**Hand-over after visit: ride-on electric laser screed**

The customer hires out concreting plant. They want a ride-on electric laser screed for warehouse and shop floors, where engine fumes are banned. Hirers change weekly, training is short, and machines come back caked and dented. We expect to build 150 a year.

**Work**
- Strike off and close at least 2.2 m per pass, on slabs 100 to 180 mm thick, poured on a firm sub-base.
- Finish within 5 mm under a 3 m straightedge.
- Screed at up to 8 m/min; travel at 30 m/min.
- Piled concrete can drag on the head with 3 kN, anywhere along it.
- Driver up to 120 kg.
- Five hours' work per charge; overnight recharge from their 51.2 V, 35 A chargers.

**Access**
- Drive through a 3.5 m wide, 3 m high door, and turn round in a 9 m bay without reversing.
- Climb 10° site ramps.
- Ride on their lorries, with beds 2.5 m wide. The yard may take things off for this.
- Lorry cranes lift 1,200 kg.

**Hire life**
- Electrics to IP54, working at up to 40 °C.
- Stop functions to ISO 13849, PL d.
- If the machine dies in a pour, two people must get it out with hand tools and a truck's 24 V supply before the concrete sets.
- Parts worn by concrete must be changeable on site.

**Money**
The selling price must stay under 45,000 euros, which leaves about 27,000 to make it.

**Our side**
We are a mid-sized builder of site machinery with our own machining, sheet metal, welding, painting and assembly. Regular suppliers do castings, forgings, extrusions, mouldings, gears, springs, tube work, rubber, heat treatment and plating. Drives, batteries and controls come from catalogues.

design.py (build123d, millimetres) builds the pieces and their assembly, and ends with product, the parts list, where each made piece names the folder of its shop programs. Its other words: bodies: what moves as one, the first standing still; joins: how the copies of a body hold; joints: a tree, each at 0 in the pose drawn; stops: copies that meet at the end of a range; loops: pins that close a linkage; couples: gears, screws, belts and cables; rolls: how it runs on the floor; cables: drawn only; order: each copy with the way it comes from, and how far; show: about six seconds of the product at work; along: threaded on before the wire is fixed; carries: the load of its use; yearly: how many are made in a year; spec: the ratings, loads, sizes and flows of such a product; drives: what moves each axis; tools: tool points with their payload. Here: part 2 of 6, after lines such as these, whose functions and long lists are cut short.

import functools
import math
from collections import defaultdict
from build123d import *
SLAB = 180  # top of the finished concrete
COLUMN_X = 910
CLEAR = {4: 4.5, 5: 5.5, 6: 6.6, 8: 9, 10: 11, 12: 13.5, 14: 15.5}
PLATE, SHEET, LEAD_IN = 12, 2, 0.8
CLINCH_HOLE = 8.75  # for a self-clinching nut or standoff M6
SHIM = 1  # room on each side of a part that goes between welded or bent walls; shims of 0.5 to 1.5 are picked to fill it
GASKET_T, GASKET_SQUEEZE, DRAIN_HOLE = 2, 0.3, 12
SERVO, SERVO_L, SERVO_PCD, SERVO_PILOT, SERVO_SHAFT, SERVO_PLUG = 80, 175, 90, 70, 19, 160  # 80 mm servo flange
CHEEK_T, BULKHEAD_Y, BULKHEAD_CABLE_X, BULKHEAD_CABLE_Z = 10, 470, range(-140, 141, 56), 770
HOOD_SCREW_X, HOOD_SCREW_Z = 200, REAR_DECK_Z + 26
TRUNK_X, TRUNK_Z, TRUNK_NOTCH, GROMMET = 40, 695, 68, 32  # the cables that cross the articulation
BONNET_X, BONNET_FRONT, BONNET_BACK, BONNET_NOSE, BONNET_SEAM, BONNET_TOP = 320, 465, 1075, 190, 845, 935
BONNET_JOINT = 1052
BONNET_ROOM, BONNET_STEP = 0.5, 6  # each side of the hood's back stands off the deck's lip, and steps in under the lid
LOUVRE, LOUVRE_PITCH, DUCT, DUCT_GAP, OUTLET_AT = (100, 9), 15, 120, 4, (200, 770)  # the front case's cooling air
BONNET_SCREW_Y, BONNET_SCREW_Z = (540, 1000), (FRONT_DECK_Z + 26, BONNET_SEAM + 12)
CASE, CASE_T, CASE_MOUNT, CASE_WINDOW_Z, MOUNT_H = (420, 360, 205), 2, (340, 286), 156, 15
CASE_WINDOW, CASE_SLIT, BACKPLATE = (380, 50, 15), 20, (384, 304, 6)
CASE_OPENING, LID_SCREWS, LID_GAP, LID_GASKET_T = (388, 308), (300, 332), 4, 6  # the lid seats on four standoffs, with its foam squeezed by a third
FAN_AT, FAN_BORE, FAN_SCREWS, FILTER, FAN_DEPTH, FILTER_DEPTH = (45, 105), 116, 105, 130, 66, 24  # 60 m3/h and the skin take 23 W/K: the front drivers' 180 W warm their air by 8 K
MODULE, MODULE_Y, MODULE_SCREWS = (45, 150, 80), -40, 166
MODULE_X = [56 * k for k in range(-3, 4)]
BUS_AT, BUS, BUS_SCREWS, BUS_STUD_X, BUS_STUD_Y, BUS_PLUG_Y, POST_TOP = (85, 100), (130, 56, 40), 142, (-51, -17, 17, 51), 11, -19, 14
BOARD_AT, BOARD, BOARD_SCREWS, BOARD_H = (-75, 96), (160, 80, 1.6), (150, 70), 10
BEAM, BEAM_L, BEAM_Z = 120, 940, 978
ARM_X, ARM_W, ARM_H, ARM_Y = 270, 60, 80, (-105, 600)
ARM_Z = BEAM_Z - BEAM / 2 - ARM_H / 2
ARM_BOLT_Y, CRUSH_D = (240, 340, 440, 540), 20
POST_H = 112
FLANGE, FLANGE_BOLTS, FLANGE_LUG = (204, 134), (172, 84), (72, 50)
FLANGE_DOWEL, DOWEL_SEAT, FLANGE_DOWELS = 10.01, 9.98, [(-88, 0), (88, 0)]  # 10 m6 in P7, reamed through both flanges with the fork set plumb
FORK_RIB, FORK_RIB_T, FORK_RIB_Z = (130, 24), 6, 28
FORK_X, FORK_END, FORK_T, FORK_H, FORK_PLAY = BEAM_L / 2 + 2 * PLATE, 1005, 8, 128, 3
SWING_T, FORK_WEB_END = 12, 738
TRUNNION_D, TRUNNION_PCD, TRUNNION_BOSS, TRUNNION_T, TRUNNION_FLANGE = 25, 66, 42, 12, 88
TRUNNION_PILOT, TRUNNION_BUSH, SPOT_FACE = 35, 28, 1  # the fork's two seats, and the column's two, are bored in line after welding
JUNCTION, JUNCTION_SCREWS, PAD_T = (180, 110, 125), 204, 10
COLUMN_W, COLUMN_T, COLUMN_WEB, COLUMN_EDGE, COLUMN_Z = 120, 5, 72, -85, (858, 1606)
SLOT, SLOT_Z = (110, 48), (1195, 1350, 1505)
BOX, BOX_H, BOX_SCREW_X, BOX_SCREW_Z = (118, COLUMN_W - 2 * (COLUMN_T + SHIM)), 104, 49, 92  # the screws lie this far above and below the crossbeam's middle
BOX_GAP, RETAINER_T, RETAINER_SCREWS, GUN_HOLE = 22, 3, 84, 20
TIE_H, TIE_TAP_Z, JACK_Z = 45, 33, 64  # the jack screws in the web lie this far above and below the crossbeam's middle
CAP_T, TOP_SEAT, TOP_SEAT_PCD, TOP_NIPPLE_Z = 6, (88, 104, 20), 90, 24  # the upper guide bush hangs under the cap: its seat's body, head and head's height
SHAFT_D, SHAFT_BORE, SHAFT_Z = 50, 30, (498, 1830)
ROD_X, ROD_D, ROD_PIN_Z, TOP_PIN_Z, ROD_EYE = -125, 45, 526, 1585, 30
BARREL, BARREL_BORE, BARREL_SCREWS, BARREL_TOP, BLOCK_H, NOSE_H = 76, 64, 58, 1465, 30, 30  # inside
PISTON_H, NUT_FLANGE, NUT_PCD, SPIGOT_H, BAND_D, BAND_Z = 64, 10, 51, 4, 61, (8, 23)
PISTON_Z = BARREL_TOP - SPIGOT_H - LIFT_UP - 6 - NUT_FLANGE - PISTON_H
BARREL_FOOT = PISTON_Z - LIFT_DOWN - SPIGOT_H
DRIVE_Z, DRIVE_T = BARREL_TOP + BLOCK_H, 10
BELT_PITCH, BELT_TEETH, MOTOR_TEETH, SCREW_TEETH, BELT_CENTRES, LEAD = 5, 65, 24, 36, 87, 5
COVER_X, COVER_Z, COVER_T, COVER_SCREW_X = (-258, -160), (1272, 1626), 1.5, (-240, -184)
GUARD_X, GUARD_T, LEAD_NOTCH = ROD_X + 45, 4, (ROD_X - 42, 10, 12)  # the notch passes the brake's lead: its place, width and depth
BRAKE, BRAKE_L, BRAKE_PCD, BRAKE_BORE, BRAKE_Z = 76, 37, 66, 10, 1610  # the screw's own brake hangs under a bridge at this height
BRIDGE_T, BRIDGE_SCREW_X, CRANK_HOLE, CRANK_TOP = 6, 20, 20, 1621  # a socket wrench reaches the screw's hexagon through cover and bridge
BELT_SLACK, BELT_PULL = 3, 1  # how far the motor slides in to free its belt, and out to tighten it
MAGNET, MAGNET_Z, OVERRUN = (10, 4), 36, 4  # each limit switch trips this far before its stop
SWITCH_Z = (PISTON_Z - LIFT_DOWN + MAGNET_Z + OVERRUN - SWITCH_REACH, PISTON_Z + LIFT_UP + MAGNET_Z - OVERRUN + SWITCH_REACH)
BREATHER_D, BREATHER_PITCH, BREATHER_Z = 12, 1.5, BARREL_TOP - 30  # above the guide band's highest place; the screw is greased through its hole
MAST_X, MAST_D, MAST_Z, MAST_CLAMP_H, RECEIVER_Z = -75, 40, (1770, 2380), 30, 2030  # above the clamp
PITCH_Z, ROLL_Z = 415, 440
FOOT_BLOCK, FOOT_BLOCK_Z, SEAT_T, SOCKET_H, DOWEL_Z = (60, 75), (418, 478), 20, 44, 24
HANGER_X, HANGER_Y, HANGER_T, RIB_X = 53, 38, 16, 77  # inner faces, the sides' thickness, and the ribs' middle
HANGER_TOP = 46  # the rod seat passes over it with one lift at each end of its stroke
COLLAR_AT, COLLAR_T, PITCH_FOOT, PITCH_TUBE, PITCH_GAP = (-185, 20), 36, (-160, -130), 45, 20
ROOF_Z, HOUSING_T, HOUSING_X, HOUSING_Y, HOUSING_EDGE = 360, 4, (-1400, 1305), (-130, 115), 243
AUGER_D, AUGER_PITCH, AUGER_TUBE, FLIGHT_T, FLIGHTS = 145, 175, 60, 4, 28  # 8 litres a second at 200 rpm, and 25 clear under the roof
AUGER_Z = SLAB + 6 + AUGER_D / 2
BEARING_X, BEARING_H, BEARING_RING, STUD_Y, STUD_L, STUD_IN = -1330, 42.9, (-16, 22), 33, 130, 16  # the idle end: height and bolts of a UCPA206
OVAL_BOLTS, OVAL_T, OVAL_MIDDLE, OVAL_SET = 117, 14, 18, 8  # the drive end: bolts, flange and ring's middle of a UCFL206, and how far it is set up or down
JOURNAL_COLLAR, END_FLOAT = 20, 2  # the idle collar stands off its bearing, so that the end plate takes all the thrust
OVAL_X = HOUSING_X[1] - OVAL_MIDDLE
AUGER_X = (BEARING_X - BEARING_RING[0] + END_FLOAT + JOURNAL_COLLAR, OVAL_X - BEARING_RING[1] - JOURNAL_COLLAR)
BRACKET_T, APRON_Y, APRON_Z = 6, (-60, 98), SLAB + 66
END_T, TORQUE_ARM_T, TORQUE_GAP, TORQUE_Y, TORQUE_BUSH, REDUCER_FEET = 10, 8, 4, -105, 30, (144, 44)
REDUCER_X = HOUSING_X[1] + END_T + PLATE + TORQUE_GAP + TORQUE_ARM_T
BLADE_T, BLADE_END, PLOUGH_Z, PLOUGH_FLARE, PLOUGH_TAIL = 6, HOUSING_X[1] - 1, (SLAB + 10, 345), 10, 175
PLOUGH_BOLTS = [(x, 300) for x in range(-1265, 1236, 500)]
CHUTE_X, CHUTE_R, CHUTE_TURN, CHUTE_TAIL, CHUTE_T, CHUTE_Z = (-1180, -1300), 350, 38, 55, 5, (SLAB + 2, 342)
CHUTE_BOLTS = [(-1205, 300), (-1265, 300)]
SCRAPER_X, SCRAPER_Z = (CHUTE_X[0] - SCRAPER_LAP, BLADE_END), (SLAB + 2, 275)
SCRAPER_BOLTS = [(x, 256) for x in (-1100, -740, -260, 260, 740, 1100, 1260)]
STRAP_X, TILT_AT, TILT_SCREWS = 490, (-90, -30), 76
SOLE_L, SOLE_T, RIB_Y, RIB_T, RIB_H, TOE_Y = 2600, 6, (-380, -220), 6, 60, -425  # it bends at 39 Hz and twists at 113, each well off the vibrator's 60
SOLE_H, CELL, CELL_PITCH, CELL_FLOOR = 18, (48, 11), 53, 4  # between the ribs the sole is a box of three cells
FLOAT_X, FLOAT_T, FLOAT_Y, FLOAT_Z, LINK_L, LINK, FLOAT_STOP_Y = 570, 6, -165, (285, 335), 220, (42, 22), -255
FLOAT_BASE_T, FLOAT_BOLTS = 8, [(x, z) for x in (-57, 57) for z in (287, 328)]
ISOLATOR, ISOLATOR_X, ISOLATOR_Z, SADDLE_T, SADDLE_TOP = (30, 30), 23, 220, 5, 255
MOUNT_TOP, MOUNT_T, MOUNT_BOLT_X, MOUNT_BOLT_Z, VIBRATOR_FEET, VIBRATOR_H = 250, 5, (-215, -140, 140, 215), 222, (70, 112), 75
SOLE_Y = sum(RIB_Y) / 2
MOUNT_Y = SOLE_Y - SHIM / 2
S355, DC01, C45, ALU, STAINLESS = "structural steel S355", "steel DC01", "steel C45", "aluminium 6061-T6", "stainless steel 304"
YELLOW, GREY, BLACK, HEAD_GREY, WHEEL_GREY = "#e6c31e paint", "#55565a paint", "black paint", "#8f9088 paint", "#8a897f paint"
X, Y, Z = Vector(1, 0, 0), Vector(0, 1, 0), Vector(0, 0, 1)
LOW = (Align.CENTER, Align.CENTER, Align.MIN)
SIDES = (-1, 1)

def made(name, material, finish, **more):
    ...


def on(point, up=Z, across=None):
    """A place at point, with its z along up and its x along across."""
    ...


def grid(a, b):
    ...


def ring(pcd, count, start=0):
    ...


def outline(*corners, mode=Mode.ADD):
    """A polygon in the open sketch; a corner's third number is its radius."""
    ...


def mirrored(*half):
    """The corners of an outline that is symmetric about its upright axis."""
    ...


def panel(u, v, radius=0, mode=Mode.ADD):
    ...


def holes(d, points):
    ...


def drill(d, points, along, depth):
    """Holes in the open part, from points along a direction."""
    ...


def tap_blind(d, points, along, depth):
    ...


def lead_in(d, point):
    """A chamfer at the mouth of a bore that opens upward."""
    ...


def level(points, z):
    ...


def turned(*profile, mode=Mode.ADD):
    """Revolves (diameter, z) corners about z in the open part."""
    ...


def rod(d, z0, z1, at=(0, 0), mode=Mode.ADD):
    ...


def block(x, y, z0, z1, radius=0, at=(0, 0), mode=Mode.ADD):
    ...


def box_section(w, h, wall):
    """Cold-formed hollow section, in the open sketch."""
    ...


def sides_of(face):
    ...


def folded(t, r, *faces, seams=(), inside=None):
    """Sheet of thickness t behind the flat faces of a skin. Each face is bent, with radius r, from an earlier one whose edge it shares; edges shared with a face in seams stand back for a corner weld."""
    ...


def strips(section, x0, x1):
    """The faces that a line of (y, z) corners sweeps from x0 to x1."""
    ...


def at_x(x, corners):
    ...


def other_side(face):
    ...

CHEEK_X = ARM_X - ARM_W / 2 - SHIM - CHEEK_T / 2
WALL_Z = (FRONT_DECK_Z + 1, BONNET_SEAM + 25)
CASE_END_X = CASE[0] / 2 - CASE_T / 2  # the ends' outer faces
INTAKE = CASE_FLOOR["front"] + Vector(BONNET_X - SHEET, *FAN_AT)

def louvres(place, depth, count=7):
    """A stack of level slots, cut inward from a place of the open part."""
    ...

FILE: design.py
def front_wall(side):
    x, y0, y1, (z0, z1) = side * BONNET_X, BONNET_FRONT, BONNET_JOINT - 1, WALL_Z
    under_arm, lip = ARM_Z - ARM_H / 2 - 4, side * (CHEEK_X + CHEEK_T)
    with BuildPart() as wall:
        add(folded(SHEET, 3, at_x(x, [(y0, z0), (y1, z0), (y1, z1), (y0 + 20, z1), (y0 + 20, under_arm), (y0, under_arm)]), [(x, y0, z0), (x, y0, under_arm), (lip, y0, under_arm), (lip, y0, z0)]))
        drill(CLEAR[6], [(x, y, BONNET_SCREW_Z[0]) for y in BONNET_SCREW_Y], -side * X, SHEET)
        drill(CLINCH_HOLE, [(x, y, BONNET_SCREW_Z[1]) for y in BONNET_SCREW_Y], -side * X, SHEET)
        if side > 0:
            louvres(on(INTAKE + X * SHEET, X), SHEET)
    return wall.part


@made("Air duct", S355, YELLOW)
def make_air_duct():
    with BuildPart() as duct:  # from the far wall's louvres to the fan, which so draws outside air
        with BuildSketch():
            box_section(DUCT, DUCT, 3)
        extrude(amount=INTAKE.X - CASE_END_X - FAN_DEPTH - DUCT_GAP)
    return duct.part


@made("Front hood back", DC01, YELLOW)
def make_front_hood_back():
    x, y0, y1, (z0, z1), shoulder = BONNET_X + BONNET_ROOM, BONNET_JOINT, BONNET_BACK, WALL_Z, BONNET_SEAM - 1
    face = [(a, y1, z) for a, z in mirrored((x, z0), (x, shoulder), (x - BONNET_STEP, shoulder), (x - BONNET_STEP, z1))]
    side = at_x(x, [(y0, z0), (y1, z0), (y1, shoulder), (y0, shoulder)])
    with BuildPart() as back:  # it keeps the trunk cables while the walls are off
        add(folded(SHEET, 2, face, side, other_side(side)))
        drill(CLEAR[6], [(s * HOOD_SCREW_X, y1, BONNET_SCREW_Z[0]) for s in SIDES], -Y, SHEET)
        drill(GROMMET, [(s * TRUNK_X, y1, TRUNK_Z) for s in SIDES], -Y, SHEET)
        for s in SIDES:
            louvres(on((s * OUTLET_AT[0], y1, OUTLET_AT[1]), Y), SHEET, 8)  # the warm air leaves here
    return back.part


@made("Near front wall", DC01, YELLOW)
def make_near_front_wall():
    return front_wall(-1)


@made("Far front wall", DC01, YELLOW)
def make_far_front_wall():
    return front_wall(1)


LID_X = BONNET_X + SHEET
LID_SIDE = [(BONNET_NOSE, BONNET_SEAM), (BONNET_NOSE, BONNET_TOP), (BONNET_BACK - 112, BONNET_TOP), (BONNET_BACK + 3, BONNET_SEAM + 30), (BONNET_BACK + 3, BONNET_SEAM)]
LID_FACES = [*strips(LID_SIDE[1:3], -LID_X, LID_X), *[at_x(s * LID_X, LID_SIDE) for s in SIDES]]
LID_END_FACES = strips(LID_SIDE[2:], -LID_X, LID_X)


@made("Front lid", DC01, YELLOW)
def make_front_lid():
    with BuildPart() as lid:
        add(folded(SHEET, 3, *LID_FACES, seams=LID_END_FACES))
        drill(CLEAR[6], [(-LID_X, y, BONNET_SCREW_Z[1]) for y in BONNET_SCREW_Y], X, 2 * LID_X)
    return lid.part


@made("Front lid end", DC01, YELLOW)
def make_front_lid_end():
    with BuildPart() as end:
        add(folded(SHEET, 3, *LID_END_FACES, seams=LID_FACES))
    return end.part


# ---- Driver cases

MODULE_HOLES = [(x, MODULE_Y + s * MODULE_SCREWS / 2) for x in MODULE_X for s in SIDES]
BUS_HOLES = [(BUS_AT[0] + s * BUS_SCREWS / 2, BUS_AT[1]) for s in SIDES]
BOARD_HOLES = [(BOARD_AT[0] + a, BOARD_AT[1] + b) for a, b in grid(*BOARD_SCREWS)]
CASE_SCREWS, CASE_DRAIN = grid(*LID_SCREWS), (0, -163, 0)
FILTER_HOLES = grid(FAN_SCREWS, FAN_SCREWS)


@made("Driver case", DC01, GREY)
def make_driver_case():
    x, y, h = CASE[0] / 2, CASE[1] / 2, CASE[2] - CASE_T
    with BuildPart() as case:  # ends and rim are welded to it all round
        add(folded(CASE_T, 3, *strips([(-y, h), (-y, 0), (y, 0), (y, h)], -x, x)))
        with BuildSketch(Plane.XZ):
            with Locations((0, CASE_WINDOW_Z)):
                RectangleRounded(*CASE_WINDOW)
        extrude(amount=y, both=True, mode=Mode.SUBTRACT)
        drill(CLEAR[6], level(grid(*CASE_MOUNT), 0), Z, CASE_T)
        drill(DRAIN_HOLE, [CASE_DRAIN], Z, CASE_T)
    return case.part


@made("Case end", DC01, GREY)
def make_case_end():
    y = CASE[1] / 2 - CASE_T
    with BuildPart() as end:
        with BuildSketch(Plane.YZ):
            outline(*mirrored((y, CASE_T, 3), (y, CASE[2] - CASE_T)))
            holes(FAN_BORE, [FAN_AT])
            holes(CLEAR[4], [(FAN_AT[0] + a, FAN_AT[1] + b) for a, b in FILTER_HOLES])
        extrude(amount=CASE_T / 2, both=True)
    return end.part


@made("Case rim", DC01, GREY)
def make_case_rim():
    with BuildPart() as rim:  # one flat face for the gasket
        with BuildSketch():
            RectangleRounded(*CASE[:2], 1)
            RectangleRounded(*CASE_OPENING, 4, mode=Mode.SUBTRACT)
            holes(CLINCH_HOLE, CASE_SCREWS)
        extrude(amount=-CASE_T)
    return rim.part


GASKET_OUTSIDE, GASKET_INSIDE, GASKET_HOLE = (CASE[0] - 4, CASE[1] - 4, 4), (CASE_OPENING[0] + 2, CASE_OPENING[1] + 2, 5), 9


@made("Lid gasket", "foam", "black rubber")
def make_lid_gasket():
    with BuildPart() as gasket:  # closed-cell EPDM, stuck under the lid and drawn at its free thickness
        with BuildSketch():
            RectangleRounded(*GASKET_OUTSIDE)
            RectangleRounded(*GASKET_INSIDE, mode=Mode.SUBTRACT)
            holes(GASKET_HOLE, CASE_SCREWS)
        extrude(amount=-LID_GASKET_T)
    return gasket.part


@made("Backplate", "aluminium 5052-H32", "aluminium")
def make_backplate():
    with BuildPart() as plate:  # spreads the drivers' heat
        with BuildSketch():
            RectangleRounded(*BACKPLATE[:2], 6)
            holes(4, MODULE_HOLES + BUS_HOLES)
            holes(3, BOARD_HOLES)
            holes(CLEAR[6], grid(*CASE_MOUNT))
        extrude(amount=BACKPLATE[2])
    return plate.part


@made("Case lid", DC01, GREY)
def make_case_lid():
    top = grid(CASE[0] + 11, CASE[1] + 11)
    top, h = top[:2] + top[:1:-1], CASE[2] + LID_GAP + CASE_T
    with BuildPart() as lid:  # its four skirts shed spray, and it is flat enough to come out through a door
        add(folded(CASE_T, 3, level(top, h), *[[(*a, h), (*b, h), (*b, h - 20), (*a, h - 20)] for a, b in sides_of(top)]))
        drill(CLEAR[6], level(CASE_SCREWS, h), -Z, CASE_T)
    return lid.part


@made("Stop board", "FR4", "green")
def make_stop_board():
    with BuildPart() as board:
        with BuildSketch():
            Rectangle(*BOARD[:2])
            holes(3.2, grid(*BOARD_SCREWS))
        extrude(amount=BOARD[2])
    return board.part


# ---- Support, crossbeam and forks

@made("Support arm", S355, GREY)
def make_support_arm():
    with BuildPart() as arm:
        with BuildSketch(Plane.XZ.offset(-ARM_Y[0])):
            box_section(ARM_W, ARM_H, 5)
        extrude(amount=ARM_Y[0] - ARM_Y[1])
        drill(CRUSH_D + 0.2, [(-ARM_W / 2, y, 0) for y in ARM_BOLT_Y], X, ARM_W)
    return arm.part


@made("Crush tube", S355, GREY)
def make_crush_tube():
    with BuildPart() as tube:
        Cylinder(CRUSH_D / 2, ARM_W)
        Cylinder(CRUSH_D / 2 - 3, ARM_W, mode=Mode.SUBTRACT)
    return tube.part


@made("Arm shim", STAINLESS, "steel")
def make_arm_shim():
    with BuildPart() as shim:
        with BuildSketch(Plane.YZ):
            panel((ARM_BOLT_Y[0] - 25, ARM_BOLT_Y[-1] + 25), (-30, 30), 4)
            holes(CLEAR[12], [(y, 0) for y in ARM_BOLT_Y])
        extrude(amount=SHIM / 2, both=True)
    return shim.part


@made("Arm cap", S355, GREY)
def make_arm_cap():
    with BuildPart() as cap:
        with BuildSketch(Plane.XZ):
            RectangleRounded(ARM_W - 4, ARM_H - 4, 8)
        extrude(amount=4)
    return cap.part


@made("Tie bar", S355, GREY)
def make_tie_bar():
    with BuildPart() as bar:
        with BuildSketch(Plane.YZ):
            box_section(30, 30, 3)
        extrude(amount=ARM_X - ARM_W / 2, both=True)
    return bar.part


@made("Crossbeam", S355, GREY)
def make_crossbeam():
    with BuildPart() as beam:
        with BuildSketch(Plane.YZ):
            box_section(BEAM, BEAM, 4)
        extrude(amount=BEAM_L / 2, both=True)
    return beam.part


@made("Box pad", S355, GREY)
def make_box_pad():
    with BuildPart() as pad:
        with BuildSketch():
            RectangleRounded(40, 60, 5)
            holes(6, [(0, 0)])
        extrude(amount=PAD_T)
    return pad.part


@made("Gusset", S355, GREY)
def make_gusset():
    with BuildPart() as gusset:
        with BuildSketch(Plane.YZ):
            outline((0, 0), (0, 92), (-6, 92), (-44, 8), (-44, 0))
        extrude(amount=PLATE / 2, both=True)
    return gusset.part


@made("Post", S355, HEAD_GREY)
def make_post():
    with BuildPart() as post:
        with BuildSketch():
            box_section(60, 60, 3)
        extrude(amount=POST_H)
    return post.part


@made("Post cap", S355, GREY)
def make_post_cap():
    with BuildPart() as cap:
        with BuildSketch():
            RectangleRounded(64, 64, 6)
        extrude(amount=4)
    return cap.part


def beam_flange(hole, lug=False):
    with BuildPart() as flange:
        with BuildSketch(Plane.YZ):
            RectangleRounded(*FLANGE, 12)
            if lug:
                outline(*mirrored((FLANGE_LUG[0] / 2, 0), (FLANGE_LUG[0] / 2, FLANGE[1] / 2 + FLANGE_LUG[1], 16)))
                holes(25, [(0, FLANGE[1] / 2 + 22)])  # the support is slung here
            holes(hole, grid(*FLANGE_BOLTS))
            holes(DOWEL_SEAT, FLANGE_DOWELS)
            holes(70, [(0, 0)])
        extrude(amount=PLATE / 2, both=True)
    return flange.part


@made("Beam flange", S355, GREY)
def make_beam_flange():
    return beam_flange(CLEAR[12], lug=True)


@made("Fork flange", S355, GREY)
def make_fork_flange():
    return beam_flange(12)


@made("Swing fork plate", S355, GREY)
def make_swing_fork_plate():
    with BuildPart() as plate:  # measured from the trunnion, +x outward
        with BuildSketch(Plane.XZ):
            panel((FORK_X - COLUMN_X, FORK_END - COLUMN_X), (-FORK_H / 2, FORK_H / 2))
            holes(TRUNNION_PILOT, [(0, 0)])
            holes(8, ring(TRUNNION_PCD, 6, 30))
            with Locations((ROD_X + 8, 0)):
                SlotOverall(72, 32, rotation=90, mode=Mode.SUBTRACT)
        extrude(amount=SWING_T / 2, both=True)
        drill(TRUNNION_FLANGE + 2, [(0, SWING_T / 2, 0)], -Y, SPOT_FACE)  # faced square to the bore
    return plate.part


BOX_ROW, TIE_ROW = (-BOX_SCREW_X, BOX_SCREW_X), (-BOX_SCREW_X, 0, BOX_SCREW_X)
BOX_SCREWS, BOX_NIPPLES = [(x, -BOX_SCREW_Z) for x in BOX_ROW] + [(x, BOX_SCREW_Z) for x in TIE_ROW], [(0, -BOX_SCREW_Z)]


@made("Fixed fork plate", S355, GREY)
def make_fixed_fork_plate():
    root, h, top = FORK_X - COLUMN_X, FORK_H / 2, BOX_SCREW_Z + 20
    with BuildPart() as plate:
        with BuildSketch(Plane.XZ):
            outline((root, -h), (-185, -h, 20), (-140, -top, 20), (COLUMN_WEB + 6, -top, 15), (COLUMN_WEB + 6, top, 15), (-140, top, 20), (-185, h, 20), (root, h))
            holes(CLEAR[10], BOX_SCREWS)
            holes(GUN_HOLE, BOX_NIPPLES)
            SlotOverall(140, 56, rotation=90, mode=Mode.SUBTRACT)
            with Locations((ROD_X + 8, 0)):
                SlotOverall(100, 32, rotation=90, mode=Mode.SUBTRACT)
        extrude(amount=FORK_T / 2, both=True)
    return plate.part


def fork_web(width):
    with BuildPart() as web:
        Box(FORK_WEB_END - FORK_X, width, 6, align=(Align.MIN, Align.CENTER, Align.CENTER))
    return web.part


@made("Swing fork web", S355, GREY)
def make_swing_fork_web():
    return fork_web(COLUMN_W + 2 * FORK_PLAY)


@made("Fixed fork web", S355, GREY)
def make_fixed_fork_web():
    return fork_web(COLUMN_W + 2 * SHIM)


@made("Fork rib", S355, GREY)
def make_fork_rib():
    length, width = FORK_RIB
    with BuildPart() as rib:
        with BuildSketch():
            outline((0, 0), (length, 0), (length, 6), (12, width), (0, width))
        extrude(amount=FORK_RIB_T / 2, both=True)
    return rib.part


@made("Fork end", S355, GREY)
def make_fork_end():
    with BuildPart() as end:
        with BuildSketch(Plane.YZ):
            RectangleRounded(COLUMN_W + 2 * (FORK_PLAY + SWING_T) + 8, FORK_H - 12, 8)
            holes(22, [(0, 0)])
        extrude(amount=FORK_T)
    return end.part


PILOT_L = SWING_T - SPOT_FACE
TRUNNION_L = PILOT_L + 22
TRUNNION_OUTSIDE = [(TRUNNION_D - 2, -TRUNNION_L), (TRUNNION_D - 0.05, 1.5 - TRUNNION_L), (TRUNNION_D - 0.05, -PILOT_L), (TRUNNION_PILOT - 1, -PILOT_L), (TRUNNION_PILOT - 0.03, 0.5 - PILOT_L),
                    (TRUNNION_PILOT - 0.03, 0), (TRUNNION_FLANGE, 0), (TRUNNION_FLANGE, TRUNNION_T - 1), (TRUNNION_FLANGE - 2, TRUNNION_T)]
TRUNNION_INSIDE = [(12, -TRUNNION_L), (12, TRUNNION_T)]


@made("Trunnion", C45, GREY)
def make_trunnion():
    with BuildPart() as pin:
        turned(*TRUNNION_OUTSIDE, *TRUNNION_INSIDE[::-1])
        drill(CLEAR[8], level(ring(TRUNNION_PCD, 6, 30), TRUNNION_T), -Z, TRUNNION_T)
    return pin.part


# ---- Lift columns

def column_wall(side):
    # The channel is too deep for the brake, so its web and one flange are bent, and the other flange is welded on
    y, (z0, z1), web = COLUMN_W / 2, COLUMN_Z, COLUMN_WEB - COLUMN_T * (side < 0)
    flange = [(a, side * y, b) for a, b in [(web, z0), (web, z1), (COVER_X[1] + 6, z1), (COVER_X[1] + 6, 1500), (COLUMN_EDGE, 1440), (COLUMN_EDGE, z0)]]
    with BuildPart() as housing:
        add(folded(COLUMN_T, 8, flange, *[at_x(web, [(-y, z0), (y, z0), (y, z1), (-y, z1)])] * (side > 0), inside=(0, 0, BEAM_Z)))
        for plane in (Plane.XZ, Plane.YZ):
            with BuildSketch(plane):
                with Locations(*[(0, z) for z in SLOT_Z]):
                    SlotOverall(*SLOT, rotation=90)
            extrude(amount=COLUMN_WEB, both=True, mode=Mode.SUBTRACT)
        drill(CLEAR[10], [(a, -y, BEAM_Z + b) for a, b in BOX_SCREWS], Y, COLUMN_W)
        drill(GUN_HOLE, [(a, -y, BEAM_Z + b) for a, b in BOX_NIPPLES], Y, COLUMN_W)
        drill(CLEAR[12], [(ROD_X, -y, TOP_PIN_Z)], Y, COLUMN_W)
        drill(TRUNNION_BOSS + 0.2, [(0, -y, BEAM_Z)], Y, COLUMN_W)
        if side > 0:
            drill(8, [(web, 0, BEAM_Z + s * JACK_Z) for s in SIDES], -X, COLUMN_T)
    return housing.part


@made("Column housing", S355, GREY)
def make_column_housing():
    return column_wall(1)


@made("Column side", S355, GREY)
def make_column_side():
    return column_wall(-1)


@made("Column cap", S355, GREY)
def make_column_cap():
    with BuildPart() as cap:
        with BuildSketch():
            panel((COLUMN_EDGE + 10, COLUMN_WEB - 2), (2 - COLUMN_W / 2, COLUMN_W / 2 - 2), 11)
            holes(SHAFT_D + 8, [(0, 0)])
            holes(CLEAR[6], ring(TOP_SEAT_PCD, 6))
        extrude(amount=CAP_T)
    return cap.part


BOSS_OUTSIDE = [(TRUNNION_BOSS - 1, -22), (TRUNNION_BOSS, -21.5), (TRUNNION_BOSS, 0)]
BOSS_INSIDE = [(TRUNNION_BUSH + 1.2, -22), (TRUNNION_BUSH, -21.4), (TRUNNION_BUSH, -0.6), (TRUNNION_BUSH + 1.2, 0)]


@made("Trunnion boss", S355, GREY)
def make_trunnion_boss():
    with BuildPart() as boss:
        turned(*BOSS_OUTSIDE, *BOSS_INSIDE[::-1])
    return boss.part


BOX_BORE, BOX_LIP, BOX_TAP_Z = 75, 4, BOX_SCREW_Z - BOX_GAP  # seat of a linear ball bearing ISO 10285, 50 x 75 x 100


@made("Bearing box", ALU, "aluminium")
def make_bearing_box():
    with BuildPart() as box:
        Box(*BOX, BOX_H, align=LOW)
        rod(BOX_BORE, BOX_LIP, BOX_H, mode=Mode.SUBTRACT)
        rod(BOX_BORE - 10, 0, BOX_LIP, mode=Mode.SUBTRACT)
        lead_in(BOX_BORE, (0, 0, BOX_H))
        for s in SIDES:
            tap_blind(10, [(k * BOX_SCREW_X, s * BOX[1] / 2, BOX_TAP_Z) for k in SIDES], -s * Y, 24)
        tap_blind(6, level(grid(RETAINER_SCREWS, RETAINER_SCREWS), BOX_H), -Z, 12)
        drill(6, [(0, BOX[1] / 2, BOX_TAP_Z)], -Y, BOX[1] / 2)  # for the grease nipple
    return box.part


@made("Tie block", ALU, "aluminium")
def make_tie_block():
    with BuildPart() as tie:  # holds the column's flanges apart over the fork; the shaft runs clear through it
        Box(*BOX, TIE_H, align=LOW)
        rod(BOX_BORE - 10, 0, TIE_H, mode=Mode.SUBTRACT)
        for s in SIDES:
            tap_blind(10, [(x, s * BOX[1] / 2, TIE_TAP_Z) for x in TIE_ROW], -s * Y, 24)
    return tie.part


TOP_SEAT_OUTSIDE = [(TOP_SEAT[0] - 2, 0), (TOP_SEAT[0], 1), (TOP_SEAT[0], BOX_H - TOP_SEAT[2] - 4), (TOP_SEAT[1], BOX_H - TOP_SEAT[2]), (TOP_SEAT[1], BOX_H - 1), (TOP_SEAT[1] - 2, BOX_H)]
TOP_SEAT_INSIDE = [(BOX_BORE - 9, 0), (BOX_BORE - 10, 0.5), (BOX_BORE - 10, BOX_LIP), (BOX_BORE, BOX_LIP), (BOX_BORE, BOX_H - LEAD_IN), (BOX_BORE + 2 * LEAD_IN, BOX_H)]


# The bushes lie 650 apart, so the lower one takes twice the column's load: 3 kN at the discharge end with the head at its lowest gives 8.1 kN of its 11
@made("Top bush seat", ALU, "black anodised aluminium")
def make_top_bush_seat():
    with BuildPart() as seat:  # the cap keeps the bush in
        turned(*TOP_SEAT_OUTSIDE, *TOP_SEAT_INSIDE[::-1])
        tap_blind(6, level(ring(TOP_SEAT_PCD, 6), BOX_H), -Z, 12)
        drill(6, [(0, TOP_SEAT[0] / 2, TOP_NIPPLE_Z)], -Y, TOP_SEAT[0] / 2)  # for the grease nipple
    return seat.part


@made("Box shim", STAINLESS, "steel")
def make_box_shim():
    with BuildPart() as shim:
        with BuildSketch(Plane.XZ):
            RectangleRounded(BOX[0], 40, 4)
            holes(CLEAR[10], [(s * BOX_SCREW_X, 0) for s in SIDES])
            holes(GUN_HOLE, [(0, 0)])
        extrude(amount=SHIM / 2, both=True)
    return shim.part


@made("Bush retainer", S355, GREY)
def make_bush_retainer():
    with BuildPart() as plate:
        with BuildSketch():
            RectangleRounded(RETAINER_SCREWS + 20, RETAINER_SCREWS + 20, 8)
            holes(SHAFT_D + 6, [(0, 0)])
            holes(CLEAR[6], grid(RETAINER_SCREWS, RETAINER_SCREWS))
        extrude(amount=RETAINER_T)
    return plate.part


SHAFT_L = SHAFT_Z[1] - SHAFT_Z[0]
SHAFT_OUTSIDE = [(SHAFT_D - 1, 0), (SHAFT_D, 2), (SHAFT_D, SHAFT_L - 2), (SHAFT_D - 1, SHAFT_L)]


@made("Guide shaft", "hardened shaft steel", "chrome")
def make_guide_shaft():
    with BuildPart() as shaft:  # hollow, to spare the front axle
        turned((SHAFT_BORE, 0), *SHAFT_OUTSIDE, (SHAFT_BORE, SHAFT_L))
        drill(12, [(0, -SHAFT_D / 2, DOWEL_Z)], Y, SHAFT_D)
    return shaft.part


@made("Foot block", S355, BLACK)
def make_foot_block():
    with BuildPart() as foot:
        block(*FOOT_BLOCK, *FOOT_BLOCK_Z)
        drill(23, [(0, -FOOT_BLOCK[1] / 2, ROLL_Z)], Y, FOOT_BLOCK[1])
    return foot.part


@made("Rod seat", S355, BLACK)
def make_rod_seat():
    with BuildPart() as seat:
        with BuildSketch():
            outline((ROD_X - 28, -32, 8), (42, -43, 20), (42, 43, 20), (ROD_X - 28, 32, 8))
        extrude(amount=SEAT_T)
    return seat.part


SOCKET_OUTSIDE = [(68, 0), (68, SOCKET_H - 1), (66, SOCKET_H)]
SOCKET_INSIDE = [(SHAFT_D + 0.04, 0), (SHAFT_D + 0.04, SOCKET_H - 1), (SHAFT_D + 2, SOCKET_H)]


@made("Shaft socket", S355, BLACK)
def make_shaft_socket():
    with BuildPart() as socket:
        turned(*SOCKET_OUTSIDE, *SOCKET_INSIDE[::-1])
        drill(12, [(0, -34, DOWEL_Z)], Y, 68)
    return socket.part


ROD_LUG_T = 8


@made("Rod lug", S355, BLACK)
def make_rod_lug():
    with BuildPart() as lug:
        with BuildSketch(Plane.XZ):
            outline(*mirrored((24, SHAFT_Z[0] - ROD_PIN_Z), (18, 20, 16)))
            holes(12.2, [(0, 0)])
        extrude(amount=ROD_LUG_T / 2, both=True)
    return lug.part


EYE_TOP, ROD_WALL = 34, 5


@made("Rod eye", S355, BLACK)
def make_rod_eye():
    with BuildPart() as eye:
        Box(ROD_EYE, ROD_EYE, EYE_TOP + 20, align=LOW)
        drill(12.2, [(0, -ROD_EYE / 2, 20)], Y, ROD_EYE)
    return eye.part


@made("Rod plug", S355, BLACK)
def make_rod_plug():
    with BuildPart() as plug:
        rod(ROD_D - 1, 0, 6)
    return plug.part


ROD_Z = (ROD_PIN_Z + EYE_TOP + 6, PISTON_Z + 16)


@made("Push rod", S355, "chrome")
def make_push_rod():
    with BuildPart() as tube:
        rod(ROD_D, 0, ROD_Z[1] - ROD_Z[0])
        rod(ROD_D - 2 * ROD_WALL, 0, ROD_Z[1] - ROD_Z[0], mode=Mode.SUBTRACT)
    return tube.part

PISTON_OUTSIDE = [(BARREL_BORE - 3, 0), (BARREL_BORE - 1, 1), (BARREL_BORE - 1, PISTON_H - 1), (BARREL_BORE - 3, PISTON_H)]
PISTON_INSIDE = [(ROD_D + 2, 0), (ROD_D + 0.1, 1), (ROD_D + 0.1, 16), (40.05, 16), (40.05, PISTON_H - 0.5), (41, PISTON_H)]


MAGNET_SEAT = 27  # from the axis


def guide_band(outside):
    return (BAND_D, BAND_Z[0]), (outside, BAND_Z[0]), (outside, BAND_Z[1]), (BAND_D, BAND_Z[1])


@made("Nut carrier", S355, "steel")
def make_nut_carrier():
    with BuildPart() as carrier:  # takes a 25 x 5 ball nut
        turned(*PISTON_OUTSIDE, *PISTON_INSIDE[::-1])
        turned(*guide_band(BARREL_BORE), mode=Mode.SUBTRACT)
        tap_blind(6, level(ring(NUT_PCD, 4, 45), PISTON_H), -Z, 14)
        drill(MAGNET[0] + 0.1, [(0, MAGNET_SEAT, MAGNET_Z)], Y, 10)
    return carrier.part


BARREL_HOLES = grid(BARREL_SCREWS, BARREL_SCREWS)
BARREL_L, BARREL_CHAMFER, SWITCH_SCREWS = BARREL_TOP - BARREL_FOOT, 3, 30
SPIGOT_SEAT, SEAT_DEPTH = BARREL_BORE + 0.8, SPIGOT_H + 1  # bored H7 in each end of the extrusion
BREATHER_HOLE = (0, -BARREL / 2, BREATHER_Z - BARREL_FOOT)


def barrel_outline():
    a, b = BARREL / 2, BARREL / 2 - BARREL_CHAMFER
    return mirrored((b, -a), (a, -b), (a, b), (b, a))


@made("Barrel", "aluminium 6063-T6", "aluminium")
def make_barrel():
    with BuildPart() as barrel:  # its bore is extruded small and honed to H8, which leaves the guide band 0.06 to 0.11 of play
        with BuildSketch():
            outline(*barrel_outline())
            holes(BARREL_BORE, [(0, 0)])
        extrude(amount=BARREL_L)
        for z, way in ((0, Z), (BARREL_L, -Z)):
            drill(SPIGOT_SEAT, [(0, 0, z)], way, SEAT_DEPTH)
        tap_blind(8, level(BARREL_HOLES, 0), Z, 22)
        tap_blind(8, level(BARREL_HOLES, BARREL_L), -Z, 22)
        drill(4, [(0, BARREL / 2, z - BARREL_FOOT + s * SWITCH_SCREWS / 2) for z in SWITCH_Z for s in SIDES], -Y, 7)
        drill(BREATHER_D, [BREATHER_HOLE], Y, BARREL / 2)
    return barrel.part


THRUST_D, THRUST_W, WIPER_D, WIPER_W, ROD_BUSH_D = 47, 20.6, 55, 7, 50  # 3204 bearing; wiper and bush for the 45 rod
SPIGOT_D = SPIGOT_SEAT - 0.06
SPIGOT = [(0, -SPIGOT_H), (SPIGOT_D - 2 * LEAD_IN, -SPIGOT_H), (SPIGOT_D, LEAD_IN - SPIGOT_H), (SPIGOT_D, 0), (0, 0)]  # centres each end block in the barrel


@made("Thrust block", ALU, "aluminium")
def make_thrust_block():
    with BuildPart() as thrust:
        Box(BARREL, BARREL, BLOCK_H, align=LOW)
        turned(*SPIGOT)
        drill(THRUST_D, [(0, 0, BLOCK_H)], -Z, THRUST_W)
        lead_in(THRUST_D, (0, 0, BLOCK_H))
        drill(40, [(0, 0, BLOCK_H)], -Z, BLOCK_H + SPIGOT_H)
        drill(CLEAR[8], level(BARREL_HOLES, BLOCK_H), -Z, BLOCK_H)
    return thrust.part


@made("Barrel nose", ALU, "aluminium")
def make_barrel_nose():
    with BuildPart() as nose:
        Box(BARREL, BARREL, NOSE_H, align=LOW)
        turned(*SPIGOT)
        drill(WIPER_D, [(0, 0, NOSE_H)], -Z, WIPER_W)
        lead_in(WIPER_D, (0, 0, NOSE_H))
        drill(ROD_BUSH_D, [(0, 0, NOSE_H)], -Z, NOSE_H + SPIGOT_H)
        drill(CLEAR[8], level(BARREL_HOLES, NOSE_H), -Z, NOSE_H)
    return nose.part


MOTOR_X, EAR_T = ROD_X - BELT_CENTRES, 12
DRIVE_Y, GUARD_TOP = COLUMN_W / 2 - COLUMN_T - SHIM, COVER_Z[1] - 6


@made("Drive plate", S355, GREY)
def make_drive_plate():
    with BuildPart() as plate:
        with BuildSketch():
            panel((COVER_X[0] + 3, GUARD_X), (-DRIVE_Y, DRIVE_Y), 4)
            with Locations((LEAD_NOTCH[0], DRIVE_Y)):
                RectangleRounded(LEAD_NOTCH[1], 2 * LEAD_NOTCH[2], 4, mode=Mode.SUBTRACT)
            holes(40, [(ROD_X, 0)])
            holes(CLEAR[8], [(ROD_X + a, b) for a, b in BARREL_HOLES])
            with Locations((MOTOR_X + (BELT_SLACK - BELT_PULL) / 2, 0)):
                SlotCenterToCenter(BELT_SLACK + BELT_PULL, SERVO_PILOT + 0.6, mode=Mode.SUBTRACT)
                with Locations(*ring(SERVO_PCD, 4, 45)):
                    SlotCenterToCenter(BELT_SLACK + BELT_PULL, CLEAR[6], mode=Mode.SUBTRACT)
        extrude(amount=DRIVE_T)
        for s in SIDES:
            tap_blind(5, [(x, s * DRIVE_Y, DRIVE_T / 2) for x in COVER_SCREW_X], -s * Y, 10)
    return plate.part


@made("Drive ear", S355, GREY)
def make_drive_ear():
    with BuildPart() as ear:  # it also shuts the belt's room at the side
        with BuildSketch(Plane.XZ):
            outline(*mirrored((33, DRIVE_Z + DRIVE_T - TOP_PIN_Z), (33, BRAKE_Z - TOP_PIN_Z, 4)))
            holes(12, [(0, 0)])
        extrude(amount=EAR_T / 2, both=True)
        tap_blind(5, [(s * BRIDGE_SCREW_X, 0, BRAKE_Z - TOP_PIN_Z) for s in SIDES], -Z, 12)
    return ear.part


BRAKE_HOLES, BRIDGE_SCREWS = ring(BRAKE_PCD, 3), grid(2 * BRIDGE_SCREW_X, 2 * DRIVE_Y - EAR_T)


@made("Brake bridge", S355, "zinc steel")
def make_brake_bridge():
    with BuildPart() as bridge:  # lies on the ears, and is screwed down once the brake has centred it
        with BuildSketch():
            panel((-34, BRAKE / 2 + 1), (-DRIVE_Y, DRIVE_Y), 4)
            holes(CRANK_HOLE, [(0, 0)])
            holes(4, BRAKE_HOLES)
            holes(CLEAR[5], BRIDGE_SCREWS)
        extrude(amount=BRIDGE_T)
    return bridge.part


@made("Belt guard", S355, GREY)
def make_belt_guard():
    with BuildPart() as guard:  # its notch lets a key reach the pulley
        with BuildSketch(Plane.YZ):
            outline(*mirrored((5, 12, 4), (5, 0), (DRIVE_Y - 4, 0), (DRIVE_Y - 4, GUARD_TOP - DRIVE_Z - DRIVE_T, 6)))
        extrude(amount=-GUARD_T)
    return guard.part


COVER_Y = DRIVE_Y + COVER_T


@made("Motor cover", DC01, "#85868b paint")
def make_motor_cover():
    (x0, x1), (z0, z1), y = COVER_X, COVER_Z, COVER_Y
    with BuildPart() as cover:
        add(folded(COVER_T, 2, at_x(x0, [(-y, z0), (y, z0), (y, z1), (-y, z1)]), level([(x0, -y), (x0, y), (x1, y), (COLUMN_EDGE, y - 6), (COLUMN_EDGE, 6 - y), (x1, -y)], z1),
                   *[[(x0, s * y, z0), (x0, s * y, z1), (x1, s * y, z1), (x1, s * y, z0)] for s in SIDES]))
        drill(CLEAR[5], [(x, -y, DRIVE_Z + DRIVE_T / 2) for x in COVER_SCREW_X], Y, 2 * y)
        drill(CRANK_HOLE, [(ROD_X, 0, z1)], -Z, COVER_T)
    return cover.part


SLIT = 2
MAST_CLAMP = [(MAST_X - 50, -14), (MAST_X - 28, -14, 7), (MAST_X - 22, -31, 8), (26, -36, 10), (33, -14, 7), (55, -14)]
MAST_CLAMP += [(c[0], -c[1], *c[2:]) for c in MAST_CLAMP[::-1]]
MAST_CLAMP_SCREWS = (MAST_X - 40, 45)


@made("Mast clamp", ALU, BLACK)
def make_mast_clamp():
    with BuildPart() as clamp:
        with BuildSketch():
            outline(*MAST_CLAMP)
            holes(SHAFT_D, [(0, 0)])
            holes(MAST_D, [(MAST_X, 0)])
            panel((0, 60), (-SLIT / 2, SLIT / 2), mode=Mode.SUBTRACT)
            panel((MAST_X - 60, MAST_X), (-SLIT / 2, SLIT / 2), mode=Mode.SUBTRACT)
        extrude(amount=MAST_CLAMP_H)
        lead_in(SHAFT_D, (0, 0, MAST_CLAMP_H))
        lead_in(MAST_D, (MAST_X, 0, MAST_CLAMP_H))
        drill(CLEAR[8], [(x, -14, MAST_CLAMP_H / 2) for x in MAST_CLAMP_SCREWS], Y, 14)
        drill(8, [(x, 14, MAST_CLAMP_H / 2) for x in MAST_CLAMP_SCREWS], -Y, 14)
    return clamp.part


@made("Mast", ALU, "aluminium")
def make_mast():
    with BuildPart() as mast:
        rod(MAST_D, 0, MAST_Z[1] - MAST_Z[0])
        rod(MAST_D - 6, 0, MAST_Z[1] - MAST_Z[0], mode=Mode.SUBTRACT)
    return mast.part


# ---- Hangers

@made("Hanger side", S355, BLACK)
def make_hanger_side():
    with BuildPart() as side:
        with BuildSketch(Plane.YZ):
            outline((58, -28, 12), (58, HANGER_TOP, 8), (-215, HANGER_TOP, 22), (-215, -8, 22), (-70, -28, 40))
            holes(16, [(0, 0)])
            holes(12, [COLLAR_AT])
        extrude(amount=HANGER_T / 2, both=True)
    return side.part


@made("Hanger cheek", S355, BLACK)
def make_hanger_cheek():
    with BuildPart() as cheek:
        with BuildSketch(Plane.XZ):
            panel((-HANGER_X, HANGER_X), (-14, HANGER_TOP))
            holes(20, [(0, ROLL_Z - PITCH_Z)])
        extrude(amount=PLATE / 2, both=True)
    return cheek.part


COLLAR_X, COLLAR_LUG = HANGER_X - 0.5, 16
COLLAR_SCREWS = [(45, s * COLLAR_T / 4) for s in SIDES]
COLLAR = mirrored((COLLAR_X, -14), (COLLAR_X, 14), (28, 31, 10), (COLLAR_LUG, 31, 7), (COLLAR_LUG, 54))
COLLAR = [(20, -33, 10), *COLLAR, (-20, -33, 10)]


@made("Pitch collar", ALU, BLACK)
def make_pitch_collar():
    with BuildPart() as collar:
        with BuildSketch():
            outline(*COLLAR)
            holes(PITCH_TUBE, [(0, 0)])
            panel((-SLIT / 2, SLIT / 2), (0, 60), mode=Mode.SUBTRACT)
        extrude(amount=COLLAR_T / 2, both=True)
        lead_in(PITCH_TUBE, (0, 0, COLLAR_T / 2))
        for s in SIDES:
            tap_blind(10, [(s * COLLAR_X, 0, 0)], -s * X, 19)
        drill(CLEAR[8], at_x(-COLLAR_LUG, COLLAR_SCREWS), X, COLLAR_LUG)
        drill(8, at_x(COLLAR_LUG, COLLAR_SCREWS), -X, COLLAR_LUG)
    return collar.part


# ---- Auger housing and auger

FLOAT_WALL_BOLTS = [(s * FLOAT_X + x, z) for s in SIDES for x, z in FLOAT_BOLTS]
TILT_HOLES = [(TILT_AT[0] + s * TILT_SCREWS / 2, TILT_AT[1]) for s in SIDES]
STUDS, OVAL_Y = [(BEARING_X, s * STUD_Y) for s in SIDES], [s * OVAL_BOLTS / 2 for s in SIDES]


@made("Auger housing", S355, HEAD_GREY)
def make_auger_housing():
    y0, y1 = HOUSING_Y
    with BuildPart() as housing:
        add(folded(HOUSING_T, 6, *strips([(y0, HOUSING_EDGE), (y0, ROOF_Z), (y1, ROOF_Z), (y1, HOUSING_EDGE)], *HOUSING_X)))
        drill(CLEAR[10], [(x, y0, z) for x, z in SCRAPER_BOLTS + CHUTE_BOLTS + FLOAT_WALL_BOLTS], Y, HOUSING_T)
        drill(CLEAR[10], [(x, y1, z) for x, z in PLOUGH_BOLTS], -Y, HOUSING_T)
        drill(CLEAR[14], level(STUDS, ROOF_Z), -Z, HOUSING_T)
        drill(CLINCH_HOLE, level(TILT_HOLES, ROOF_Z), -Z, HOUSING_T)
    return housing.part


@made("Head rib", S355, HEAD_GREY)
def make_head_rib():
    y0, y1 = HOUSING_Y
    with BuildPart() as rib:
        with BuildSketch(Plane.YZ):
            outline((y1 - 10, ROOF_Z), (y1 - 10, ROOF_Z + 18, 8), (48, ROOF_Z + 22, 20), (20, 445, 22), (-20, 445, 22), (-55, ROOF_Z + 22, 20), (y0 - 15, ROOF_Z + 18, 15), (y0 - 15, 250, 8), (y0, 250), (y0, ROOF_Z))
            holes(23, [(0, PITCH_Z)])
        extrude(amount=PLATE / 2, both=True)
    return rib.part


@made("Roof strap", S355, HEAD_GREY)
def make_roof_strap():
    with BuildPart() as strap:
        Box(30, HOUSING_Y[1] - HOUSING_Y[0] - 24, PLATE, align=LOW)
    return strap.part


@made("Pitch lug", S355, HEAD_GREY)
def make_pitch_lug():
    root = HOUSING_Y[0] - PITCH_FOOT[0]
    with BuildPart() as lug:
        with BuildSketch(Plane.YZ):
            outline((root, -32), (root, 32), (-19, 16, 14), (-19, -16, 14))
            holes(12, [(0, 0)])
        extrude(amount=5, both=True)
    return lug.part


@made("Bearing hanger", S355, HEAD_GREY)
def make_bearing_hanger():
    x, (y0, y1), top, z = HOUSING_X[0], APRON_Y, ROOF_Z - HOUSING_T, APRON_Z
    apron = [(y0, top), (y0, z + 15), (y0 + 15, z), (y1 - 35, z), (y1 - 20, z + 15), (y1 - 20, top - 60), (y1, top - 40), (y1, top)]
    with BuildPart() as hanger:  # backs the roof at the jack studs; the surplus leaves under its apron and beside it, 66 clear each way
        add(folded(BRACKET_T, 8, at_x(x, apron), level([(x, y0), (x, y1), (BEARING_X + 28, y1), (BEARING_X + 28, y0)], top)))
        drill(CLEAR[14], level(STUDS, top), -Z, BRACKET_T)
    return hanger.part


@made("End plate", S355, HEAD_GREY)
def make_end_plate():
    with BuildPart() as plate:  # shuts the trough at the drive end, and takes the auger's thrust of up to 2.3 kN; bare under the bearing and its bolts
        with BuildSketch(Plane.YZ):
            panel((HOUSING_Y[0], HOUSING_Y[1] + BLADE_T), (SLAB + 6, ROOF_Z), 8)
            panel((-22, 22), (SLAB - 30, AUGER_Z + OVAL_SET + 22), 20, Mode.SUBTRACT)
            holes(CLEAR[12], [(TORQUE_Y, AUGER_Z)])
            with Locations(*[(y, AUGER_Z) for y in OVAL_Y]):
                SlotCenterToCenter(2 * OVAL_SET, CLEAR[14], rotation=90, mode=Mode.SUBTRACT)
        extrude(amount=END_T)
    return plate.part


@made("Torque pad", S355, HEAD_GREY)
def make_torque_pad():
    with BuildPart() as pad:  # sets the torque arm off, so that a spanner reaches the bearing's bolts
        with BuildSketch():
            RectangleRounded(36, 50, 6)
            holes(12, [(0, 0)])
        extrude(amount=PLATE)
    return pad.part


@made("Torque arm", S355, BLACK)
def make_torque_arm():
    with BuildPart() as arm:  # the reducer rides on the journal, and this only keeps it from turning
        with BuildSketch():
            panel((TORQUE_Y - 25, REDUCER_FEET[0] / 2 + 14), (-36, 36), 14)
            holes(45, [(0, 0)])
            holes(8, grid(*REDUCER_FEET))
            holes(TORQUE_BUSH, [(TORQUE_Y, 0)])
        extrude(amount=-TORQUE_ARM_T)
    return arm.part


@made("Plough", S355, HEAD_GREY)
def make_plough():
    y, flare = HOUSING_Y[1], math.radians(PLOUGH_FLARE)
    line = [(BLADE_END, y), (HOUSING_X[0] - 5, y), (HOUSING_X[0] - 5 - PLOUGH_TAIL * math.cos(flare), y + PLOUGH_TAIL * math.sin(flare))]
    with BuildPart() as plough:
        add(folded(BLADE_T, 12, *[[(*a, PLOUGH_Z[0]), (*b, PLOUGH_Z[0]), (*b, PLOUGH_Z[1]), (*a, PLOUGH_Z[1])] for a, b in zip(line, line[1:])]))
        with BuildSketch(Plane.XZ.offset(-y)):  # slots set the plough's height
            with Locations(*PLOUGH_BOLTS):
                SlotOverall(30, CLEAR[10], rotation=90)
        extrude(amount=-BLADE_T, mode=Mode.SUBTRACT)
    return plough.part


@made("Scraper", "wear steel 450 HB", BLACK)
def make_scraper():
    with BuildPart() as scraper:
        with BuildSketch(Plane.XZ):
            panel(SCRAPER_X, SCRAPER_Z, 4)
            with Locations(*[(x, z + 2) for x, z in SCRAPER_BOLTS]):  # slots set it to the beam, 2 up and 6 down
                SlotCenterToCenter(8, CLEAR[10], rotation=90, mode=Mode.SUBTRACT)
        extrude(amount=-BLADE_T)
    return scraper.part


def chute_band(near, far):
    """In plan, the band between two distances in front of the housing's wall."""
    turn = math.radians(CHUTE_TURN)
    centre, tail = Vector(CHUTE_X[1], HOUSING_Y[0] - CHUTE_R), Vector(-math.cos(turn), -math.sin(turn)) * CHUTE_TAIL
    with BuildSketch() as band:
        with BuildLine():
            ends = []
            for off in (near, far):
                arc = CenterArc(centre, CHUTE_R - off, 90, CHUTE_TURN)
                ends.append((Line(arc @ 0, (CHUTE_X[0], HOUSING_Y[0] - off)) @ 1, Line(arc @ 1, arc @ 1 + tail) @ 1))
            for pair in zip(*ends):
                Line(*pair)
        make_face()
    return band.sketch


@made("Discharge plate", S355, HEAD_GREY)
def make_discharge_plate():
    with BuildPart() as plate:
        extrude(Pos(0, 0, CHUTE_Z[0]) * chute_band(0, CHUTE_T), CHUTE_Z[1] - CHUTE_Z[0], dir=Z)
        drill(CLEAR[10], [(x, HOUSING_Y[0], z) for x, z in CHUTE_BOLTS], -Y, CHUTE_T)
    return plate.part


@made("Discharge lip", S355, HEAD_GREY)
def make_discharge_lip():
    with BuildPart() as lip:
        extrude(chute_band(0.5, 28), CHUTE_T, dir=Z)
    return lip.part


AUGER_WALL = 5


@made("Auger tube", S355, "steel")
def make_auger_tube():
    with BuildPart() as tube:
        rod(AUGER_TUBE, 0, AUGER_X[1] - AUGER_X[0])
        rod(AUGER_TUBE - 2 * AUGER_WALL, 0, AUGER_X[1] - AUGER_X[0], mode=Mode.SUBTRACT)
    return tube.part


def flight_thickness(r):
    """Along the axis, at radius r."""
    return FLIGHT_T * math.hypot(1, AUGER_PITCH / (2 * math.pi * r))


def helical(section, degrees, start=0):
    """A section of (r, z) corners, swept along the auger's right-handed helix."""
    path = Edge.make_helix(AUGER_PITCH, AUGER_PITCH * degrees / 360, AUGER_D / 2)
    solid = Solid.sweep(Face(Wire.make_polygon([(r, 0, z) for r, z in section])), Wire([path]), is_frenet=True)
    return solid.rotate(Axis.Z, start).translate((0, 0, AUGER_PITCH * start / 360))


FLIGHT_RADII = (AUGER_TUBE / 2 + 0.04, 46, AUGER_D / 2)


@made("Auger flight", S355, "steel")
def make_auger_flight():
    with BuildPart() as flight:  # half a turn
        add(helical([(r, s * flight_thickness(r) / 2) for s in SIDES for r in FLIGHT_RADII[::-s]], 179.5))
    return flight.part


PLUG_D = AUGER_TUBE - 2 * AUGER_WALL - 0.3
JOURNAL = [(PLUG_D - 2, -40), (PLUG_D, -39), (PLUG_D, 0), (AUGER_TUBE, 0), (AUGER_TUBE, JOURNAL_COLLAR - 10), (40, JOURNAL_COLLAR), (29.98, JOURNAL_COLLAR)]
IDLE_L, JOURNAL_L = JOURNAL_COLLAR + END_FLOAT + BEARING_RING[1] - BEARING_RING[0] + 4, REDUCER_X - AUGER_X[1]
IDLE_JOURNAL = [*JOURNAL, (29.98, IDLE_L - 1), (28, IDLE_L)]
DRIVE_JOURNAL = [*JOURNAL, (29.98, JOURNAL_L - 2), (28, JOURNAL_L - 1), (24.98, JOURNAL_L - 1), (24.98, JOURNAL_L + 95), (23, JOURNAL_L + 96)]
AUGER_KEY = (8, 7, 56, JOURNAL_L + 48)  # key DIN 6885 A: width, height, length, and its middle


@made("Idle journal", S355, "steel")
def make_idle_journal():
    with BuildPart() as journal:
        turned((0, -40), *IDLE_JOURNAL, (0, IDLE_JOURNAL[-1][1]))
    return journal.part


@made("Drive journal", S355, "steel")
def make_drive_journal():
    with BuildPart() as journal:
        turned((0, -40), *DRIVE_JOURNAL, (0, DRIVE_JOURNAL[-1][1]))
        tap_blind(10, [(0, 0, DRIVE_JOURNAL[-1][1])], -Z, 18)
        with BuildSketch(Plane.YZ.offset(8.5)):
            with Locations((0, AUGER_KEY[3])):
                SlotOverall(AUGER_KEY[2], AUGER_KEY[0], rotation=90)
        extrude(amount=5, mode=Mode.SUBTRACT)
    return journal.part


SPACER_L = REDUCER_X - OVAL_X + BEARING_RING[0]
SPACER_OUTSIDE = [(37, 0), (38, 0.5), (38, SPACER_L - 0.5), (37, SPACER_L)]
SPACER_INSIDE = [(31, 0), (30.2, 0.4), (30.2, SPACER_L - 0.4), (31, SPACER_L)]


@made("Journal spacer", S355, "zinc steel")
def make_journal_spacer():
    with BuildPart() as spacer:  # through it the end bolt clamps the bearing's ring to the collar, for the thrust of running backward
        turned(*SPACER_OUTSIDE, *SPACER_INSIDE[::-1])
    return spacer.part


# ---- Floating beam

FLOAT_FACE, FLOAT_TOP = HOUSING_Y[0] - FLOAT_BASE_T, 364
FLOAT_CHEEK_X = LINK[0] / 2 + 0.5 + FLOAT_T / 2
FLOAT_STOP_Z = sum(FLOAT_Z) / 2


@made("Float base", S355, BLACK)
def make_float_base():
    with BuildPart() as base:
        with BuildSketch(Plane.XZ):
            panel((-80, 80), (266, FLOAT_TOP))
            holes(CLEAR[10], FLOAT_BOLTS)
        extrude(amount=FLOAT_BASE_T)
    return base.part


@made("Float cheek", S355, BLACK)
def make_float_cheek():
    with BuildPart() as cheek:
        with BuildSketch(Plane.YZ):
            outline((FLOAT_FACE, 268), (FLOAT_FACE, FLOAT_TOP), (-235, FLOAT_TOP), (-352, 328, 10), (-352, 294, 10), (-245, 286, 30), (-195, 268, 30))
            holes(12, [(FLOAT_Y, z) for z in FLOAT_Z] + [(FLOAT_STOP_Y, FLOAT_STOP_Z)])
        extrude(amount=FLOAT_T / 2, both=True)
    return cheek.part


@made("Float roof", S355, BLACK)
def make_float_roof():
    with BuildPart() as roof:
        with BuildSketch():
            outline(*mirrored((80, HOUSING_Y[0] - 2, 3), (80, FLOAT_FACE - 8, 10), (32, -235, 8)))
        extrude(amount=4)
    return roof.part


@made("Float link", ALU, BLACK)
def make_float_link():
    with BuildPart() as link:
        with Locations((0, -LINK_L / 2, 0)):
            Box(LINK[0], LINK_L + 30, LINK[1])
        drill(14, [(-LINK[0] / 2, y, 0) for y in (0, -LINK_L)], X, LINK[0])
    return link.part


SADDLE_Y = [y - RIB_T / 2 - ISOLATOR[1] for y in RIB_Y]  # the faces that the isolators bear on
ISOLATOR_PLACES = [(-ISOLATOR_X, 0), (ISOLATOR_X, 0), (0, 1)]  # across, and on which rib


@made("Float saddle", S355, BLACK)
def make_float_saddle():
    y0, y1, z = SADDLE_Y[0] - SADDLE_T, SADDLE_Y[1], ISOLATOR_Z - ISOLATOR[0] / 2
    with BuildPart() as saddle:
        add(folded(SADDLE_T, 8, *strips([(y0, z), (y0, SADDLE_TOP), (y1, SADDLE_TOP), (y1, z)], -45, 45)))
        drill(CLEAR[8], [(x, SADDLE_Y[k], ISOLATOR_Z) for x, k in ISOLATOR_PLACES], -Y, SADDLE_T)
    return saddle.part


@made("Float post", S355, BLACK)
def make_float_post():
    y = FLOAT_Y - LINK_L
    with BuildPart() as post:
        with BuildSketch(Plane.YZ):
            outline((y - 20, SADDLE_TOP), (y + 22, SADDLE_TOP), (y + 17, FLOAT_Z[1] + 17, 14), (y - 17, FLOAT_Z[1] + 17, 14))
            holes(12, [(y, z) for z in FLOAT_Z])
        extrude(amount=FLOAT_T / 2, both=True)
    return post.part


def sole_section():
    """(y, z) corners above the slab: a sole with two ribs, and a leading edge turned up 35 degrees."""
    (a, b), (c, d) = [(y - RIB_T / 2, y + RIB_T / 2) for y in RIB_Y]
    return [(TOE_Y, 0), (d + 2, 0), (d + 30, 19.6), (d + 27, 24), (d, SOLE_T + 1), (d, RIB_H), (c, RIB_H), (c, SOLE_H + 2), (c - 2, SOLE_H),
            (b + 2, SOLE_H), (b, SOLE_H + 2), (b, RIB_H), (a, RIB_H), (a, SOLE_T + 8), (a - 8, SOLE_T + 2), (TOE_Y, SOLE_T - 1)]


CELLS, CELL_R = [(SOLE_Y + k * CELL_PITCH, CELL_FLOOR + CELL[1] / 2) for k in (-1, 0, 1)], 1


@made("Vibrating beam", "aluminium 6063-T6", "#b9b8b0 paint")
def make_vibrating_beam():
    with BuildPart() as beam:  # the ribs are left bare wherever a bolt clamps them
        with BuildSketch(Plane.YZ):
            outline(*sole_section())
            with Locations(*CELLS):
                RectangleRounded(*CELL, CELL_R, mode=Mode.SUBTRACT)
        extrude(amount=SOLE_L / 2, both=True)
        drill(CLEAR[8], [(x, y - RIB_T / 2, MOUNT_BOLT_Z - SLAB) for x in MOUNT_BOLT_X for y in RIB_Y], Y, RIB_T)
        drill(CLEAR[8], [(s * FLOAT_X + x, RIB_Y[k] - RIB_T / 2, ISOLATOR_Z - SLAB) for s in SIDES for x, k in ISOLATOR_PLACES], Y, RIB_T)
    return beam.part


@made("Vibrator mount", S355, BLACK)
def make_vibrator_mount():
    y0, y1, z = RIB_Y[0] + RIB_T / 2, RIB_Y[1] - RIB_T / 2 - SHIM, MOUNT_BOLT_Z - 20
    with BuildPart() as mount:  # bare under the ribs, the vibrator's feet and the washers, and put together with jointing compound
        add(folded(MOUNT_T, 8, *strips([(y0, z), (y0, MOUNT_TOP), (y1, MOUNT_TOP), (y1, z)], -240, 240)))
        drill(CLEAR[8], [(x, y0, MOUNT_BOLT_Z) for x in MOUNT_BOLT_X], Y, y1 - y0)
        drill(CLEAR[8], [(a, MOUNT_Y + b, MOUNT_TOP) for a, b in grid(*VIBRATOR_FEET)], -Z, MOUNT_T)
    return mount.part


@made("Mount shim", STAINLESS, "steel")
def make_mount_shim():
    with BuildPart() as shim:
        with BuildSketch(Plane.XZ):
            RectangleRounded(2 * MOUNT_BOLT_X[-1] + 40, 30, 4)
            holes(CLEAR[8], [(x, 0) for x in MOUNT_BOLT_X])
        extrude(amount=SHIM)
    return shim.part
